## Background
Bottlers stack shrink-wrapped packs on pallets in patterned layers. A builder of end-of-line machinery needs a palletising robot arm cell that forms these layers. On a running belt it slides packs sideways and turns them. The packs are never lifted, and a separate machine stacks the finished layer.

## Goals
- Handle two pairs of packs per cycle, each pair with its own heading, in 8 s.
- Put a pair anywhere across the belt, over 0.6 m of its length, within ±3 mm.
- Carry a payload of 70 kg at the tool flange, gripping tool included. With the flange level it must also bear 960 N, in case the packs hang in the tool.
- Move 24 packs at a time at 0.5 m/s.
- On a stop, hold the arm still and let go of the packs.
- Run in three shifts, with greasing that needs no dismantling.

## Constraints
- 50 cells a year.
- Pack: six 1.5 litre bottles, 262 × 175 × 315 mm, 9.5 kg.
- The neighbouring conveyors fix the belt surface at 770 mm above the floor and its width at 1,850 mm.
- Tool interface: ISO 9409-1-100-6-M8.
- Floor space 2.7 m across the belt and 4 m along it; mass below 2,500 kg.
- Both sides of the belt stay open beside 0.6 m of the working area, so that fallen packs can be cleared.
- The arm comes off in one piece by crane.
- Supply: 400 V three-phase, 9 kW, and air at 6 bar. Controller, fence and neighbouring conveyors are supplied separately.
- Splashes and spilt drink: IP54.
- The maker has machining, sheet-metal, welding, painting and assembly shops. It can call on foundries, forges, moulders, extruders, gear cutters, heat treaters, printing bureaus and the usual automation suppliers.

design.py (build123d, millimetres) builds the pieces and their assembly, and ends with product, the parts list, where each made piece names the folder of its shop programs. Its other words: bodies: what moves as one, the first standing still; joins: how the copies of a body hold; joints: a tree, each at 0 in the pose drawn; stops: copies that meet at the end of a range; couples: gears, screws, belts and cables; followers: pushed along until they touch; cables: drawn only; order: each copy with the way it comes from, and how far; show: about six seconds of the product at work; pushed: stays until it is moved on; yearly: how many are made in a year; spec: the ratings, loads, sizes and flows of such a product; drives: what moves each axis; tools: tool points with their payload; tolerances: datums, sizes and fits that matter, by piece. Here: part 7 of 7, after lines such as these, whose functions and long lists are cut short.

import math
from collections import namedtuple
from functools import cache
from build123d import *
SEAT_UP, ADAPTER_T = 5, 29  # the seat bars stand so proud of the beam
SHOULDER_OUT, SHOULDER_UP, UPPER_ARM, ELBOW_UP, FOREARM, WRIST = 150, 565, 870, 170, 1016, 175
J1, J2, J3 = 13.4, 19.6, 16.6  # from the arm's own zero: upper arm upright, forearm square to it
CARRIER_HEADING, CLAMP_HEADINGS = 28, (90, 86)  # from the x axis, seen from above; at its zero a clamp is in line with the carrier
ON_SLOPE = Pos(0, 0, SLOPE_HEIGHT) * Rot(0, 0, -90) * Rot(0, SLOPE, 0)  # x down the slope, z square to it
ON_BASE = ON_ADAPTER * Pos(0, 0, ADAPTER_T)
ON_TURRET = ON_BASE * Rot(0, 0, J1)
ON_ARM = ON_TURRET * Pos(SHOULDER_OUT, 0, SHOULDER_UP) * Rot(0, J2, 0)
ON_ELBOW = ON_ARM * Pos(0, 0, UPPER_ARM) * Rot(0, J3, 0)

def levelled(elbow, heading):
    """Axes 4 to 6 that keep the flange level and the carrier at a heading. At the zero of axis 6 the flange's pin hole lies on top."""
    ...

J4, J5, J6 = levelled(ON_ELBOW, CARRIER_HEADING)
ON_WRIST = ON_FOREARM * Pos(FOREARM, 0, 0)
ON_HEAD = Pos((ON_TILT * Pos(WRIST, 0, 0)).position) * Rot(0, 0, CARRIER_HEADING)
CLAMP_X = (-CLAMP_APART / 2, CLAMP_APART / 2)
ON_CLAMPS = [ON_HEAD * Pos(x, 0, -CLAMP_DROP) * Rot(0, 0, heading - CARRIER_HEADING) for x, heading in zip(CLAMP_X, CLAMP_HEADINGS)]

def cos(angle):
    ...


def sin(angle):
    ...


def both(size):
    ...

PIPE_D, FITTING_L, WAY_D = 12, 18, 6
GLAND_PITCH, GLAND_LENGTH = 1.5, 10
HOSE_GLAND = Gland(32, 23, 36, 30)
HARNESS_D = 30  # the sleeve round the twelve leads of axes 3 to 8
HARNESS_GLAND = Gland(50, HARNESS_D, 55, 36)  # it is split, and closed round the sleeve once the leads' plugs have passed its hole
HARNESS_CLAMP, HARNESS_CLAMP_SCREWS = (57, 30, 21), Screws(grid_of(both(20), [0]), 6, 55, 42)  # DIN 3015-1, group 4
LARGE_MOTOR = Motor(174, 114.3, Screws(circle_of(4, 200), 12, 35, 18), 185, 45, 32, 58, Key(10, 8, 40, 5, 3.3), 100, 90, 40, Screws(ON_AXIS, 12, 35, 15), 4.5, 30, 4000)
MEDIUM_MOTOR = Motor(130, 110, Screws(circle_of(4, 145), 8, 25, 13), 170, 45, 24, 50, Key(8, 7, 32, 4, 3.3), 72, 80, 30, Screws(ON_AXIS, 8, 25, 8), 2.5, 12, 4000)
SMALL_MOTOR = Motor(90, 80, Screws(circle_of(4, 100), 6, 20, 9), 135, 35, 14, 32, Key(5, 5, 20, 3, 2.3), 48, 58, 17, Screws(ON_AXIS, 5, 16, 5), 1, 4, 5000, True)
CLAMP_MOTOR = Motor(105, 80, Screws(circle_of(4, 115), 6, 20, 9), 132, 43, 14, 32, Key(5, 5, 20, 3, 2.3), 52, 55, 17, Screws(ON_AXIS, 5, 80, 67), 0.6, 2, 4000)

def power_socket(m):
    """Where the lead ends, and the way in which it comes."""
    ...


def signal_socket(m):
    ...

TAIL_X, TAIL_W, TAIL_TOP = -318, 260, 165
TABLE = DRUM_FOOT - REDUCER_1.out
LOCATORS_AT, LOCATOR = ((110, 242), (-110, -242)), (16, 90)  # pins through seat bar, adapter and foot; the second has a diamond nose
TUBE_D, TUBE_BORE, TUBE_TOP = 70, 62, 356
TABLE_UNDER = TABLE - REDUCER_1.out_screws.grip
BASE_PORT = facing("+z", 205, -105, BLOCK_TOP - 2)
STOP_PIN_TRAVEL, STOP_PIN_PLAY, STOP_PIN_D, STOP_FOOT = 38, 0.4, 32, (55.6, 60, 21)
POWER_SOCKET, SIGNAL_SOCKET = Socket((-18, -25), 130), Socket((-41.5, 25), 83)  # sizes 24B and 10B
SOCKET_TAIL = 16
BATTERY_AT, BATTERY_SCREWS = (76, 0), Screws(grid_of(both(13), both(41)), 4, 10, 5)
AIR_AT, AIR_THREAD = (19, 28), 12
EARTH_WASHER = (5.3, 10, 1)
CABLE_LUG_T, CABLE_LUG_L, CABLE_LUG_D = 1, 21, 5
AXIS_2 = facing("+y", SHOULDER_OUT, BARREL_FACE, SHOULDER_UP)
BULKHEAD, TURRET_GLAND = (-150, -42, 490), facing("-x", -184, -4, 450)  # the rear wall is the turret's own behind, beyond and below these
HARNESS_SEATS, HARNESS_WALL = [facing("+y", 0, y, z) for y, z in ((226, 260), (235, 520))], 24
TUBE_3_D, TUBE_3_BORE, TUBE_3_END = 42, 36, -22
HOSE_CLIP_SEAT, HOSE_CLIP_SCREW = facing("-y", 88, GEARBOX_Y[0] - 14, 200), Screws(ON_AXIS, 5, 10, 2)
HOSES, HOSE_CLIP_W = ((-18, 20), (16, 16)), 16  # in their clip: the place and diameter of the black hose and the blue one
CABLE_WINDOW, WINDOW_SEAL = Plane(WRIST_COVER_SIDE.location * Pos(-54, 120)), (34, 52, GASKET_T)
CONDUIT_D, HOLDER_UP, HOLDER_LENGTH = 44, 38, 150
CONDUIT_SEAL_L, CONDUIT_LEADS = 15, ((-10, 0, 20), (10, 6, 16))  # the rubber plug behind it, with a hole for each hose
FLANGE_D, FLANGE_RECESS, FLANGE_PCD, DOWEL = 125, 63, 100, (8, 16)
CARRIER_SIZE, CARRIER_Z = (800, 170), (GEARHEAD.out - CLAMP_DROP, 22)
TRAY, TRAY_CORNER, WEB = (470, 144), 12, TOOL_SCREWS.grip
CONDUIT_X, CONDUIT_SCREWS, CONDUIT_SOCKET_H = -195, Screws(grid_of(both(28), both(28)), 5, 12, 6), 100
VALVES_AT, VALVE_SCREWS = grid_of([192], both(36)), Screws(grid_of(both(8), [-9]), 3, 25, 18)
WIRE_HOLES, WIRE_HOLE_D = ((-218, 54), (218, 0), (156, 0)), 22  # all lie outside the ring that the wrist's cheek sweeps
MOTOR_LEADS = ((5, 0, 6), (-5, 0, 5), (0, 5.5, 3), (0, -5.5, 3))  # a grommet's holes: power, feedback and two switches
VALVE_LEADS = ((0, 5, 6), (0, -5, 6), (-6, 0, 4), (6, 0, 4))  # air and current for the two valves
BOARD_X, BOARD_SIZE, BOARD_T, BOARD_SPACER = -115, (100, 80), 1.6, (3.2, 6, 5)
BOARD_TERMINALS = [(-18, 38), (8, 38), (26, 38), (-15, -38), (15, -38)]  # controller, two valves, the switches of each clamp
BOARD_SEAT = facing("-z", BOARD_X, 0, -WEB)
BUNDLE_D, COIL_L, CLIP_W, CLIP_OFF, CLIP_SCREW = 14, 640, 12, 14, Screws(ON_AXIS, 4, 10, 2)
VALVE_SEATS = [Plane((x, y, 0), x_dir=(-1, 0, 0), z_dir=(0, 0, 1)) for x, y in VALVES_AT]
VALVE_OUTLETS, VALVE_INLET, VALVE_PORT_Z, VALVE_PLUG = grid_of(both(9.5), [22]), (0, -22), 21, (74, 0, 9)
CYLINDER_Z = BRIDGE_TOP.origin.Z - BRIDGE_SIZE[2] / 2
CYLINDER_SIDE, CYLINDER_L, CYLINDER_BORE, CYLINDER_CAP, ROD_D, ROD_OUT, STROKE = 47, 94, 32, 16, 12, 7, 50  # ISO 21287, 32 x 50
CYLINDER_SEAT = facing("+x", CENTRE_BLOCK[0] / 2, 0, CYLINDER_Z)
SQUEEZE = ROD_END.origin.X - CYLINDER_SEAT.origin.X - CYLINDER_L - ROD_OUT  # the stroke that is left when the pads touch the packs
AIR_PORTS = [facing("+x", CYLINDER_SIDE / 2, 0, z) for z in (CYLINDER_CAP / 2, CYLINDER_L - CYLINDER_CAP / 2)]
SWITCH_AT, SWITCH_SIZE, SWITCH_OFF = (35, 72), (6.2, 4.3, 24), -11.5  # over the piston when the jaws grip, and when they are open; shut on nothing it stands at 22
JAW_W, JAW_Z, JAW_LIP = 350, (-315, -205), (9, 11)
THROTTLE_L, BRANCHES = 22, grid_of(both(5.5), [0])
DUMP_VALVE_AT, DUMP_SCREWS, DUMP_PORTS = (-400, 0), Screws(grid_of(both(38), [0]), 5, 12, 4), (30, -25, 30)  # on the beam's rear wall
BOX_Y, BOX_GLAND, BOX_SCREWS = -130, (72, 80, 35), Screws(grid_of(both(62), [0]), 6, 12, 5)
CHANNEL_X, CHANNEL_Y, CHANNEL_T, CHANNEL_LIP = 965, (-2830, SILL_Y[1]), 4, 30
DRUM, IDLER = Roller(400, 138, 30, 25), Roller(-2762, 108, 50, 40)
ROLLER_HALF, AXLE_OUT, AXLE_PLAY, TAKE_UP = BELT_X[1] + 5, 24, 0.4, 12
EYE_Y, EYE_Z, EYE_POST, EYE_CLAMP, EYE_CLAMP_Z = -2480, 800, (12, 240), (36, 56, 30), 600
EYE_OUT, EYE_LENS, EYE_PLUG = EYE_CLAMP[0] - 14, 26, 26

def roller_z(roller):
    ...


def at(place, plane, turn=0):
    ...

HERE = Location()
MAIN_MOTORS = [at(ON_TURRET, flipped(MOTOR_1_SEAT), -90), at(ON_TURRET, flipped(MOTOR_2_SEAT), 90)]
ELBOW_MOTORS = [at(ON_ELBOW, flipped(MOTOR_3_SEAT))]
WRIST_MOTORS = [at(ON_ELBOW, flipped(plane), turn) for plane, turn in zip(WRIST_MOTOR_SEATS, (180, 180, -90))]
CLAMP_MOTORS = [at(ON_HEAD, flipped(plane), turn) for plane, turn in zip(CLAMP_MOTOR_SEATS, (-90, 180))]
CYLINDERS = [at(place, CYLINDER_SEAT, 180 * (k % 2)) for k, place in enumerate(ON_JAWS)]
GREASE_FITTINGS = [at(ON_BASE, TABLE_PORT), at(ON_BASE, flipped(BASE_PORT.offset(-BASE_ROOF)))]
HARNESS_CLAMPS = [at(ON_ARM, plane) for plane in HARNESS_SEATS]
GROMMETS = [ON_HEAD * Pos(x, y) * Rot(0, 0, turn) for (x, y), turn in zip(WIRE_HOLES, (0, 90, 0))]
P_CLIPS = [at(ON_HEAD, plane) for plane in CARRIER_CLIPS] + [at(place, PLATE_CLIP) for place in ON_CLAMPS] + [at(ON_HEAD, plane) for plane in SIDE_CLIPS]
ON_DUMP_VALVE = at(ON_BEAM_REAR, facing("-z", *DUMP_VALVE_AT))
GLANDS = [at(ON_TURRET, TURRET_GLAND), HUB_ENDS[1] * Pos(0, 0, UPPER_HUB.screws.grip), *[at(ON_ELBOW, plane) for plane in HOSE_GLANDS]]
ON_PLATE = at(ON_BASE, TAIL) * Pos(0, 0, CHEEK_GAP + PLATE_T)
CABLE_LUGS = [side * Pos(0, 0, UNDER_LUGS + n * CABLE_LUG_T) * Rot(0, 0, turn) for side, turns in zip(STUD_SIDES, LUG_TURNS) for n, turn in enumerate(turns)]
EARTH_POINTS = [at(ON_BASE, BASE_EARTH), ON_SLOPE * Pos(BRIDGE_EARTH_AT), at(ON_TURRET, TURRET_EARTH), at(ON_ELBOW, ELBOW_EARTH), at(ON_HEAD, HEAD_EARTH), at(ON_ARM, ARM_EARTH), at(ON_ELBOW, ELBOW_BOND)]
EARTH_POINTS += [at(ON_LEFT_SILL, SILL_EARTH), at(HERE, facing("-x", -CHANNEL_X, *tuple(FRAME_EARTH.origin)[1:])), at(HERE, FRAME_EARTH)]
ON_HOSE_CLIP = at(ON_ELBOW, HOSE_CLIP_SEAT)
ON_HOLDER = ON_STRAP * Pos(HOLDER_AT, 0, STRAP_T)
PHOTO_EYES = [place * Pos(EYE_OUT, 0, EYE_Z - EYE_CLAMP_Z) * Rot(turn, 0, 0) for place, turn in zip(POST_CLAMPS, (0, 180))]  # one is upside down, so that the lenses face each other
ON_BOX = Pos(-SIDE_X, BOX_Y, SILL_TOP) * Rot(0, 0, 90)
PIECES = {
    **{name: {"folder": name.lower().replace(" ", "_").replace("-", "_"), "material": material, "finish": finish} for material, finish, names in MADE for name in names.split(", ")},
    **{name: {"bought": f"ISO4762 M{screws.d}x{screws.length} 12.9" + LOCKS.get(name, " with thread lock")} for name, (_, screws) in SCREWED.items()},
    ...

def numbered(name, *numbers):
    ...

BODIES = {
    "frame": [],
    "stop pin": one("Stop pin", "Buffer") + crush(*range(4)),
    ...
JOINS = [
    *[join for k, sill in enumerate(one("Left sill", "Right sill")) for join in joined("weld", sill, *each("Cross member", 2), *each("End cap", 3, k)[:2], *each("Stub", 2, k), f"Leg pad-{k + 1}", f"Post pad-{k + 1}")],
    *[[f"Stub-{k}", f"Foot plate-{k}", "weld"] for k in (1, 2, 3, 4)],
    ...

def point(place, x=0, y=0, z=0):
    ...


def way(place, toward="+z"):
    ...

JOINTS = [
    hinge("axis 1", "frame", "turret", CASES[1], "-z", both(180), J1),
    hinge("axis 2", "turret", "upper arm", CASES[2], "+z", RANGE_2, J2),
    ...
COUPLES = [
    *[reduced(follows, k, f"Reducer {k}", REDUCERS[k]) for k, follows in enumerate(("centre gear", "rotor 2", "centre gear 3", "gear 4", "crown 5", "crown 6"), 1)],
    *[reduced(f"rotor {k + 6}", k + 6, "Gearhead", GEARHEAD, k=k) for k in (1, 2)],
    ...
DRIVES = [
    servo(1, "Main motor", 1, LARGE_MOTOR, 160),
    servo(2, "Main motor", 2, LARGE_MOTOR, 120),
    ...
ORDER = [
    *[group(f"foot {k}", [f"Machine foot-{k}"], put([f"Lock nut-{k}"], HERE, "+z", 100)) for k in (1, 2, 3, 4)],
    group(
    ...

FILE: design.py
# ---------------------------------------------------------------- cables and hoses
# Supply, all from the controller's cabinet, through the two sockets at the base and the two on the conveyor's terminal box.
#   Its stop buttons and the fence's door open one two-channel chain: the contactors of the amplifiers and of the drum's inverter, the brake supply, and the dump valve's 24 V.
#   400 V three-phase servo outputs, power socket: motors 1 and 2, 40 A peak each, and motor 3, 20 A, on its nine 40 A contacts; motors 4 to 6, 10 A, and 7 and 8, 6 A, on fifteen of 16 A.
#   90 V DC, 3 A, power socket, sixteen contacts of 10 A: the eight brakes, each through its motor's power cable.
#   5 V DC, 2 A, signal socket, 32 contacts: the eight encoders, each on its amplifier's feedback input; the battery box (6 V) keeps their count.
#   24 V DC, 1 A, signal socket, eight contacts: the head board, which feeds two valves from controller outputs and returns four cylinder switches to controller inputs.
#   6 bar air, through the dump valve, which vents the jaws when it drops out, to the inlet at the base: it runs inside the harness's sleeve to the elbow, then by the blue hose and the conduit to a Y-piece and the valves.
#   400 V three-phase, 2 A, from a 0.75 kW inverter, drive socket of the terminal box: the drum motor; its thermal protector goes to the inverter's input.
#   24 V DC, 1 A, signal socket of the terminal box: the drum's encoder, on the controller's line-tracking input, on that input's trigger;
#   the dump valve's coil, from the stop chain, and its pressure switch, on the chain's feedback input.
#   Fuses and breakers are in the cabinet, and the head board has one of its own. Each motor is earthed by its power cable; base, bridge, turret, elbow and head by the green leads, the upper arm by the grey one;
#   sills and conveyor frames by green leads from the terminal box.
HOSE_BLUE, EARTH_GREEN = "#3f6f96 plastic", "#7fa832 plastic"


def via(body, place, *points):
    """Points (x, y, z, direction) of a cable on one body; a direction is a word or a vector."""
    return [[body, point(place, x, y, z), way(place, toward)] for x, y, z, toward in points]


def bends(body, place, radius, *corners):
    """Points of a cable that runs from corner to corner and takes each inner one in an arc; the outer two only give its directions."""
    points = []
    for before, corner, after in zip(*[map(Vector, corners[k:]) for k in range(3)]):
        a, b = (corner - before).normalized(), (after - corner).normalized()
        angle, inward = a.get_angle(b), (b - a * a.dot(b)).normalized()
        start, steps = corner - a * radius * sin(angle / 2) / cos(angle / 2), math.ceil(angle / 46)
        points += [(*(start + (a * sin(t) + inward * (1 - cos(t))) * radius), a * cos(t) + inward * sin(t)) for k in range(steps + 1) for t in [angle * k / steps]]
    return via(body, place, *points)


def cable(d, *runs, finish="black rubber"):
    return {"d": d, "finish": finish, "through": [stop for run in runs for stop in run]}


def plugged(body, place, socket):
    return via(body, place, socket)


def from_socket(socket, side, toward="-z"):
    x, y = (POWER_SOCKET, SIGNAL_SOCKET)[socket].at
    return via("frame", ON_PLATE, (x + side, y, -SOCKET_TAIL, toward))


def to_tube(socket, side, x, y):
    """From a socket, in a loop under the table, to the tube's foot."""
    return from_socket(socket, side) + bends("frame", ON_BASE, TABLE_UNDER - 70, (TAIL_X, 2 * side - 30 - 40 * socket, 60), (x, y, 60), (x, y, TABLE))


def from_base(socket, side, x, y):
    return to_tube(socket, side, x, y) + via("turret", ON_TURRET, (x, y, TUBE_TOP, "+z"))


def through_gland(body, k, inward=False):
    return via(body, GLANDS[k], *[(0, 0, z, "-z" if inward else "+z") for z in (-GLAND_LENGTH, (HARNESS_GLAND if k < 2 else HOSE_GLAND).height)[:: -1 if inward else 1]])


def lug(body, k, side, sense=-1):
    """The end of an earth lead, which comes to its screw from a side, or with sense 1 leaves it there."""
    return via(body, EARTH_POINTS[k], (EARTH_WASHER[1] / 2 * cos(side), EARTH_WASHER[1] / 2 * sin(side), 3, (sense * cos(side), sense * sin(side), sense * 0.3)))


def on_stud(k, sense=1):
    return via("frame", CABLE_LUGS[k], (CABLE_LUG_L, 0, CABLE_LUG_T / 2, (sense, 0, 0)))


TRUNK_AT, ELBOW_SPLIT, CONDUIT_FOOT = (0, 12), (0, -60, 0), (CONDUIT_X, 0, 20)
HARNESS_BEND, CLAMPED_Y = 105, [plane.origin.Y + HARNESS_CLAMP[2] for plane in HARNESS_SEATS]


def in_harness_clamp(k):
    return via("upper arm", HARNESS_CLAMPS[k], *[(0, y, HARNESS_CLAMP[2], "-y") for y in both(HARNESS_CLAMP[1] / 2)[::-1]])


def to_wrist_motor(d, k, socket, x, z, behind):
    """Up the side cover, through the windows, back between motors 4 and 5, and from behind into its plug."""
    end = plugged("elbow", WRIST_MOTORS[k], socket(SMALL_MOTOR))
    plug, (wx, wy, wz) = (ON_ELBOW.inverse() * Pos(end[0][1])).position, CABLE_WINDOW.origin + (x, 0, z)
    corners = [ELBOW_SPLIT, (0, -100, 0), (wx, wy - 30 - z, 55), (wx, wy - 30 - z, wz), (wx, wy + 24 - z, wz), (wx, wy + 24 - z, 178 + x), (behind, wy + 24 - z, 178 + x), (behind, plug.Y, plug.Z), plug]
    return cable(d, via("elbow", ON_ELBOW, (*ELBOW_SPLIT, "-y")), bends("elbow", ON_ELBOW, 3.5 * d, *corners), end)


def on_head(*points):
    return via("head", ON_HEAD, *points)


def from_conduit(*points):
    return on_head((*CONDUIT_FOOT, "-z"), (CONDUIT_X, 0, -WEB, "-z"), *points)

def to_board(terminal):
    return via("head", at(ON_HEAD, BOARD_SEAT), (*terminal, BOARD_SPACER[2] + BOARD_T + 4, "+y" if terminal[1] < 0 else "-y"))


def through_grommet(k, n, toward):
    x, y, _ = (VALVE_LEADS if k == 2 else MOTOR_LEADS)[n]
    return via("head", GROMMETS[k], *[(x, y, z, toward) for z in (-WEB - 1.5, 2)[:: 1 if toward == "+z" else -1]])


def in_clip(body, k, along, toward):
    return via(body, P_CLIPS[k], (along * CLIP_W / 2, CLIP_OFF, BUNDLE_D / 2 + 1, toward))


def through_holder(n):
    y, z, _ = CONDUIT_LEADS[n]
    return via("elbow", ON_HOLDER, *[(x, y, HOLDER_UP + z, "+x") for x in (-HOLDER_LENGTH / 2, 0)])


def in_hose_clip(n):
    x, d = HOSES[n]
    return via("elbow", ON_HOSE_CLIP, *[(x, y, d / 2 + HOSE_CLIP_SCREW.grip + 0.2, "+y") for y in both(HOSE_CLIP_W / 2)])


def clamp_lines(k):
    """The two hoses and two switch leads of a clamp. Their bundle makes one turn round the gearhead at the axis's zero, and half a turn more or less at its ends."""
    body, place, valve, sense = f"clamp {k + 1}", ON_CLAMPS[k], at(ON_HEAD, VALVE_SEATS[1 - k]), 1 - 2 * k
    near, far = (CYLINDERS[2 * k + n] for n in range(2))
    out, back = ("-x", "+x")[::sense]
    wrap = 360 + sense * (CLAMP_HEADINGS[k] - CARRIER_HEADING)
    r, steps = COIL_L / math.radians(wrap), round(wrap / 60)
    coil = [
        stop for n in range(1, steps) for a in [90 + sense * wrap * n / steps]
        for stop in via("head", ON_HEAD, (CLAMP_X[k] + r * cos(a), r * sin(a), CARRIER_Z[0] - 14 - 26 * n / steps, (-sense * sin(a), sense * cos(a), -0.05)))
    ]
    lines = [cable(BUNDLE_D, *[in_clip("head", k, along, out) for along in (sense, -sense)], coil, *[in_clip(body, k + 2, along, back) for along in (-sense, sense)])]
    for n, (outlet, port) in enumerate(zip(VALVE_OUTLETS, AIR_PORTS)):
        shift = 6 * n - 3
        down = on_head((180 + 16 * n, 84 + shift, 46 + 3 * n, (-0.4, 1, 0)), (154 + 8 * n, 104 + shift, 14, (-0.6, 0, -1)))
        flank = [stop for c in (5, 4) for stop in via("head", P_CLIPS[c], *[(x, CLIP_OFF + shift, BUNDLE_D / 2 + 1, "-x") for x in both(CLIP_W / 2)[::-1]])]
        along = down + flank if k == 0 else on_head((205 + 14 * n, 80 + shift, 44 + 3 * n, (0.5, 1, 0)), (245 + 8 * n, 98 + shift, -5, (0.6, 0, -1)))
        lines += [
            cable(6, via("head", valve, (*outlet, VALVE_PORT_Z, "+z")), along, in_clip("head", k, sense, out)),
            cable(6, in_clip(body, k + 2, sense, back), via(body, place, (-36 * sense, 135 + 8 * n, -10, (0, 0.6, -1)), (26 + 66 * n, 100, CYLINDER_Z, "-y")), via(body, at(near, port), (*BRANCHES[1], THROTTLE_L, "-z"))),
            cable(6, via(body, at(near, port), (*BRANCHES[0], THROTTLE_L, "+z")), via(body, place, (0, 75 + 50 * n, CYLINDER_Z - 10, "-x")), via(body, at(far, port), (0, 0, THROTTLE_L, "-z"))),
        ]
    over = ([(-245, 104, 5, (0.4, 0, 1)), (-222, 84, 42, (0.2, -1, 0))], [(255, 104, 5, (-0.4, 0, 1)), (235, 55, 50, (-0.3, -1, 0))])[k]
    under = ([(-190, 62, -28, "+x")], [(180, 30, -28, (-1, 0.5, 0)), (-70, 62, -24, "-x")])[k]
    for n, z in enumerate(SWITCH_AT):
        x = CYLINDER_SEAT.origin.X + z
        beside = via(body, place, (x - 6 * n, 70, CYLINDER_Z + SWITCH_OFF - 6, "+y"), (-34 * sense, 128, -28, (-0.3 * sense, 0.3, 1)))
        lines += [
            cable(3, via(body, near, (CYLINDER_SIDE / 2, SWITCH_OFF, z, "+x")), beside, in_clip(body, k + 2, sense, out)),
            cable(3, in_clip("head", k, sense, back), on_head(*over), through_grommet(k, 2 + n, "-z"), on_head(*under), to_board(BOARD_TERMINALS[3 + k])),
        ]
    return lines


CABLES = [
    cable(10, from_base(0, 16, -14, -16), bends("turret", ON_TURRET, 35, (-14, -16, 380), (-57, 5, 450), (-57, 5, 519), (-57, -44, 519)), plugged("turret", MAIN_MOTORS[0], power_socket(LARGE_MOTOR))),
    cable(6, from_base(1, 16, 0, -24), via("turret", ON_TURRET, (-15, -25, 500, "+z")), plugged("turret", MAIN_MOTORS[0], signal_socket(LARGE_MOTOR))),
    cable(10, from_base(0, 0, 14, -16), via("turret", ON_TURRET, (40, -50, 398, (0.6, -0.8, 0.1)), (105, -140, 392, (0.6, -0.8, 0))), plugged("turret", MAIN_MOTORS[1], power_socket(LARGE_MOTOR))),
    cable(6, from_base(1, 0, 22, 0), via("turret", ON_TURRET, (75, -120, 415, "-y"), (110, -255, 440, (1, -0.5, 0.5))), plugged("turret", MAIN_MOTORS[1], signal_socket(LARGE_MOTOR))),
    # the power leads, the feedback and 24 V leads and the air hose of axes 3 to 8 meet in the harness's sleeve at the foot of the tube
    cable(20, to_tube(0, -16, *TRUNK_AT)),
    cable(16, to_tube(1, -16, *TRUNK_AT)),
    cable(8, via("frame", ON_PLATE, (*AIR_AT, -16, "-z")), via("frame", ON_BASE, (-120, 30, 70, "+x"), (*TRUNK_AT, TABLE_UNDER - 10, "+z")), finish=HOSE_BLUE),
    # a free loop comes in along axis 2, and takes up its turn by twisting; axes 1 and 3 twist the harness in their tubes
    cable(
        HARNESS_D, via("frame", ON_BASE, (*TRUNK_AT, TABLE_UNDER - 10, "+z")), bends("turret", ON_TURRET, HARNESS_BEND, (*TRUNK_AT, 0), (*TRUNK_AT, TURRET_GLAND.origin.Z), TURRET_GLAND.origin), through_gland("turret", 0),
        bends("turret", ON_TURRET, HARNESS_BEND, TURRET_GLAND.origin, TURRET_GLAND.offset(150).origin, (-350, 115, 190), (-70, 400, 580), (SHOULDER_OUT, 615, SHOULDER_UP), AXIS_2.origin),
        bends("upper arm", ON_ARM, HARNESS_BEND, (0, 400, 0), (0, CLAMPED_Y[0], 0), (0, CLAMPED_Y[0], UPPER_ARM)), in_harness_clamp(0), in_harness_clamp(1),
        bends("upper arm", ON_ARM, HARNESS_BEND, (0, CLAMPED_Y[1], 0), (0, CLAMPED_Y[1], 585), (0, 383, 712), (0, 383, UPPER_ARM), (0, 0, UPPER_ARM)), through_gland("upper arm", 1, True),
        via("upper arm", ON_ARM, (0, TUBE_3_END, UPPER_ARM, "-y")), via("elbow", ON_ELBOW, (*ELBOW_SPLIT, "-y")),
    ),
    cable(6, via("frame", GREASE_FITTINGS[0], (0, 0, FITTING_L, "+z")), bends("frame", ON_BASE, 21, (0, -70, 40), (*tuple(BASE_PORT.origin)[:2], 27), BASE_PORT.origin), via("frame", GREASE_FITTINGS[1], (0, 0, FITTING_L, "-z")), finish="white plastic"),
    cable(
        8, via("frame", ON_DUMP_VALVE, (*DUMP_PORTS, "+x")), via("frame", ON_SLOPE, (-335, -290, -20, (-0.5, 0.7, 1)), (-425, -80, 165, "+y")), via("frame", ON_PLATE, (*AIR_AT, 22, "-z")),
    ),
    cable(
        6, via("frame", ON_DUMP_VALVE, (0, 72, DUMP_PORTS[2], "+y")), via("frame", ON_SLOPE, (-255, -500, -205, "-y"), (-255, -1120, -205, "-y")),
        via("frame", HERE, (-1175, 370, 1300, "-z"), (-1175, 330, 650, (0, -0.2, -1))), via("frame", ON_BOX, (*BOX_GLAND, "-x")),
    ),
    cable(4, via("frame", ON_PLATE, (*BATTERY_AT, -8, "-z"), (30, 6, -58, "-x")), from_socket(1, 24, "+z")),
    cable(4, from_socket(0, -6), bends("frame", ON_PLATE, 14, (-24, -25, 0), (-24, -25, -45), (30, -45, -45), (42, -15, -11), (42, 0, -11)), on_stud(0, -1), finish=EARTH_GREEN),
    cable(4, on_stud(1), via("frame", ON_BASE, (-345, 105, 28, "+y"), (-300, 160, 46, "+x")), lug("frame", 0, 180), finish=EARTH_GREEN),
    cable(4, on_stud(2), via("frame", ON_BASE, (-352, 70, 4, "+y")), via("frame", ON_SLOPE, (-335, 220, 25, (0.3, 1, -0.2))), lug("frame", 1, -90), finish=EARTH_GREEN),
    *[
        cable(4, via("frame", ON_BOX, (*BOX_GLAND, "+x")), via("frame", HERE, *points), lug("frame", k, side), finish=EARTH_GREEN)
        for k, side, points in (
            (7, 90, [(-1145, -5, 475, (1, 0.5, -0.3))]),
            (8, 180, [(-1100, -25, 515, "+x"), (-1005, -25, 520, (1, 0.2, 0))]),
            (9, 180, [(-1100, -35, 490, "+x"), (-995, -35, 462, (0.5, 0, -1)), (-940, -35, 440, "+x"), (940, -35, 440, "+x"), (990, -35, 485, "+z")]),
        )
    ],
    cable(4, from_base(0, 8, -22, 0), via("turret", ON_TURRET, (20, -32, 392, (1, -1, 0))), lug("turret", 2, 90), finish=EARTH_GREEN),
    cable(4, via("elbow", ON_ELBOW, (*ELBOW_SPLIT, "-y"), (22, -88, -8, "+x"), (42, -50, -26, (0.1, 1, -0.2))), lug("elbow", 3, 180), finish=EARTH_GREEN),
    cable(  # a loop of 575: axis 3 takes up 520 of it at most
        6, lug("upper arm", 5, 0, 1), via("upper arm", ON_ARM, (130, 70, 690, (1, -0.4, 0.5)), (190, 50, 660, (0.1, -0.2, -1)), (140, 40, 580, (-1, 0, -0.3)), (45, 30, 600, (-0.3, -0.1, 1)), (70, 20, 690, (0.5, 0, 1))), lug("elbow", 6, 90), finish="grey plastic",
    ),
    cable(4, from_conduit((-200, -22, -30, (-0.3, -1, 0))), lug("head", 4, -90), finish=EARTH_GREEN),
    cable(8, via("elbow", ON_ELBOW, (*ELBOW_SPLIT, "-y"), (14, -125, 0, "-y")), plugged("elbow", ELBOW_MOTORS[0], power_socket(MEDIUM_MOTOR))),
    cable(6, via("elbow", ON_ELBOW, (*ELBOW_SPLIT, "-y"), (14, -170, 12, "-y")), plugged("elbow", ELBOW_MOTORS[0], signal_socket(MEDIUM_MOTOR))),
    to_wrist_motor(6, 0, power_socket, 0, -4, -125),
    to_wrist_motor(5, 0, signal_socket, 0, 4, -122),
    to_wrist_motor(6, 1, power_socket, -8, -4, -135),
    to_wrist_motor(5, 1, signal_socket, 8, 4, -122),
    to_wrist_motor(6, 2, power_socket, 8, -4, -142),
    to_wrist_motor(5, 2, signal_socket, -8, 4, -150),
    cable(
        20, via("elbow", ON_ELBOW, (*ELBOW_SPLIT, "-y")), through_gland("elbow", 2),
        via("elbow", ON_ELBOW, (48, -330, 30, "+z"), (62, -250, 125, (0.1, 0.8, 1))), in_hose_clip(0), via("elbow", ON_ELBOW, (66, -173, 306, (-0.05, 1, 0.8)), (60, -90, 330, (0, 1, 0.1))), through_holder(0),
    ),
    cable(8, via("elbow", ON_ELBOW, (*ELBOW_SPLIT, "-y")), through_gland("elbow", 3)[:1], finish=HOSE_BLUE),
    cable(
        16, through_gland("elbow", 3), via("elbow", ON_ELBOW, (122, -250, 110, (-0.1, 0.2, 1))), in_hose_clip(1), via("elbow", ON_ELBOW, (94, -166, 308, (-0.2, 1, 0.8)), (72, -60, 356, (0, 1, 0))), through_holder(1), finish=HOSE_BLUE,
    ),
    cable(  # 1400 hang free between holder and socket, and bow out beyond the forearm
        CONDUIT_D, via("elbow", ON_HOLDER, (0, 0, HOLDER_UP, "+x"), (HOLDER_LENGTH / 2, 0, HOLDER_UP, "+x")), via("elbow", ON_ELBOW, (500, 150, 242, (0.2, 0.8, -0.57)), (668, 327, 189, (0.92, 0.34, 0.2))),
        on_head((250, -118, 416, (-0.6, -0.44, -0.66)), (-150, -59, 249, (-0.5, 0.6, -0.6)), (CONDUIT_X, 0, CONDUIT_SOCKET_H, "-z"), (*CONDUIT_FOOT, "-z")), finish="black plastic",
    ),
    *[
        cable(d, from_conduit(*under), through_grommet(k, n, "+z"), on_head(*over), plugged("head", CLAMP_MOTORS[k], socket(CLAMP_MOTOR)))
        for n, (d, socket, shift) in enumerate(((6, power_socket, 4), (5, signal_socket, -4)))
        for k, (under, over) in enumerate((
            ([(-203, 28, -34, "+y")], [(-260, 115, 110, (-1, 0.3, 0.5))]),
            ([(-160, 55 + shift, -30, "+x"), (150, 30 + shift, -33, "+x")], []),
        ))
    ],
    cable(6, from_conduit((-172, -45, -30, (1, -1, 0))), to_board(BOARD_TERMINALS[0])),
    *[
        cable(4, via("head", at(ON_HEAD, plane), (*VALVE_PLUG, "+x")), on_head((104, VALVES_AT[n][1] * 0.55, 8, (0, -VALVES_AT[n][1], 0)), (132, VALVES_AT[n][1] * 0.12, 15, "+x")), through_grommet(2, 2 + n, "-z"), on_head((110, -20, -30, (-1, -0.4, 0)), (0, -62, -26, "-x")), to_board(BOARD_TERMINALS[1 + n]))
        for n, plane in enumerate(VALVE_SEATS)
    ],
    *[
        cable(6, from_conduit((-160, -62, -32, "+x")), bends("head", ON_HEAD, 20, (0, -50, -35.5), (x, y, -35.5), (x, y, 0)), through_grommet(2, 1 - n, "+z"), bends("head", ON_HEAD, 18.5, (x, y, 0), (x, y, 45), (u, v, 45), (u, v, 0)), on_head((u, v, VALVE_PORT_Z, "-z")), finish=HOSE_BLUE)
        for n, (u, v) in enumerate(VALVES_AT) for x, y, v in [(WIRE_HOLES[2][0], VALVE_LEADS[1 - n][1], v - VALVE_INLET[1])]
    ],
    *clamp_lines(0),
    *clamp_lines(1),
    cable(7, via("frame", HERE, (-CHANNEL_X - AXLE_OUT, DRUM.y, roller_z(DRUM), (-1, -1, 0)), (-1004, 250, 660, (0, -1, -0.4)), (-1120, 130, 530, (-1, -0.7, -0.3))), via("frame", ON_BOX, (*BOX_GLAND, "-x"))),
    *[
        cable(5, via("frame", eye, (EYE_PLUG, EYE_LENS, 0, "+x")), via("frame", HERE, (side * (CHANNEL_X + 70), EYE_Y + EYE_LENS, EYE_CLAMP_Z, "-z")), across, via("frame", HERE, (-1180, -1900, 470, "+y"), (-1180, -400, 470, "+y")), via("frame", ON_BOX, (-BOX_GLAND[0], *BOX_GLAND[1:], "+x")))
        for eye, side, across in zip(PHOTO_EYES, (1, -1), (via("frame", HERE, (900, -2300, 445, "-x"), (-900, -2300, 445, "-x")), []))
    ],
]

# the clamps slide their packs down the belt, turn them for the layer, let go, and shift them back across it
# each row: the flange's x and y from where it is drawn, the headings of the carrier and the two clamps, the jaws, seconds, and the steps of that straight move
WORK = [
    (20, 130, 22, 90, 86, 0, 0.4, 3),
    (20, 260, 14, 75, 71, 0, 0.4, 4),
    (-120, 400, 6, 50, 46, 0, 0.4, 7),
    (-560, 440, 0, 0, 0, 0, 0.8, 10),
    (-560, 440, 0, 0, 0, STROKE - SQUEEZE, 0.4, 1),
    (-560, 440, 0, 0, 0, 0, 0.4, 1),
    (-100, 400, 6, 45, 41, 0, 0.8, 10),
    (110, 200, 18, 85, 81, 0, 0.6, 7),
    (140, -160, 45, 140, 136, 0, 0.8, 6),
    (100, -280, 58, 170, 166, 0, 0.5, 2),
    (0, 0, CARRIER_HEADING, *CLAMP_HEADINGS, 0, 0.8, 4),
]
SKIM, BELT_SPEED = 1.5, 600


def axes_at(x, y, heading, *clamps):
    wrist = (ON_BASE.inverse() * Pos(ON_WRIST.position + (x, y, SKIM))).position
    out, up, lower = math.hypot(wrist.X, wrist.Y) - SHOULDER_OUT, wrist.Z - SHOULDER_UP, math.hypot(FOREARM, ELBOW_UP)
    bend = math.acos((out**2 + up**2 - UPPER_ARM**2 - lower**2) / (2 * UPPER_ARM * lower))
    lean = math.atan2(out, up) - math.atan2(lower * math.sin(bend), UPPER_ARM + lower * math.cos(bend))
    j1, j2, j3 = map(math.degrees, (math.atan2(wrist.Y, wrist.X), lean, bend - math.atan2(FOREARM, ELBOW_UP)))
    angles = (j1, j2, j3, *levelled(ON_BASE * Rot(0, 0, j1) * Rot(0, j2 + j3, 0), heading), *[clamp - heading for clamp in clamps])
    drawn = (J1, J2, J3, J4, J5, J6, *[clamp - CARRIER_HEADING for clamp in CLAMP_HEADINGS])
    return {f"axis {k}": round(angle - start, 3) for k, (angle, start) in enumerate(zip(angles, drawn), 1)}


def show():
    steps, clock = [], 0
    for start, (*end, seconds, count) in zip(WORK[-1:] + WORK, WORK):
        for n in range(1, count + 1):
            *place, jaws = [a + (b - a) * n / count for a, b in zip(start, end)]
            clock += seconds / count
            drum = round(math.degrees(clock * BELT_SPEED / (DRUM.d / 2)), 2)
            steps.append({"move": axes_at(*place) | {f"jaw {k}": jaws for k in (1, 3)} | {"drum": drum}, "seconds": round(seconds / count, 4), "steady": True})
    return steps


product = {
    "name": "Layer-forming robot with twin clamp head",
    "yearly": 50,
    "pieces": PIECES,
    "bodies": BODIES,
    "joins": JOINS,
    "joints": JOINTS,
    "stops": [{"joint": f"jaw {k}", "at": end, "between": [f"Piston rod-{k}", f"Cylinder body-{k}"]} for k in (1, 2, 3, 4) for end in (-SQUEEZE, STROKE - SQUEEZE)]
    + [{"joint": "stop pin", "at": end, "between": [cup, "Stop guide-1"]} for end, cup in zip(both(STOP_PIN_TRAVEL), numbered("Long crush buffer", 1, 3))],
    "followers": [{"joint": "stop pin", "between": ["Buffer-1", "Stop dog-1"], "pushed": True}],
    "couples": COUPLES,
    "drives": DRIVES,
    "tools": [{"on": f"Clamp plate-{k + 1}", "at": point(place, z=sum(JAW_Z) / 2), "payload_kg": 19} for k, place in enumerate(ON_CLAMPS)],
    "cables": CABLES,
    "order": ORDER,
    "show": show(),
    "tolerances": {
        **{name: {"features": [{"at": [x, y, ADAPTER_T / 2], "size": "H7", "position": 0.06} for x, y in LOCATORS_AT]} for name in ("Base", "Adapter plate")},
        "together": [["Adapter plate", "Seat bar"]],
    },
    "spec": {
        # an estimate: the arm 560 kg, head 60, bridge and adapter 980, conveyor 440
        "grams": 2040000,
        "volts": 400,
        "watts": 9000,
        "ip": 54,
        # the head with four packs
        "loads": [{"on": "Tool flange-1", "newtons": 960, "way": [0, 0, -1], "at": point(ON_HEAD, z=-170)}],
        "mates": [["Tool flange-1", f"PCD {FLANGE_PCD}"]],
    },
}
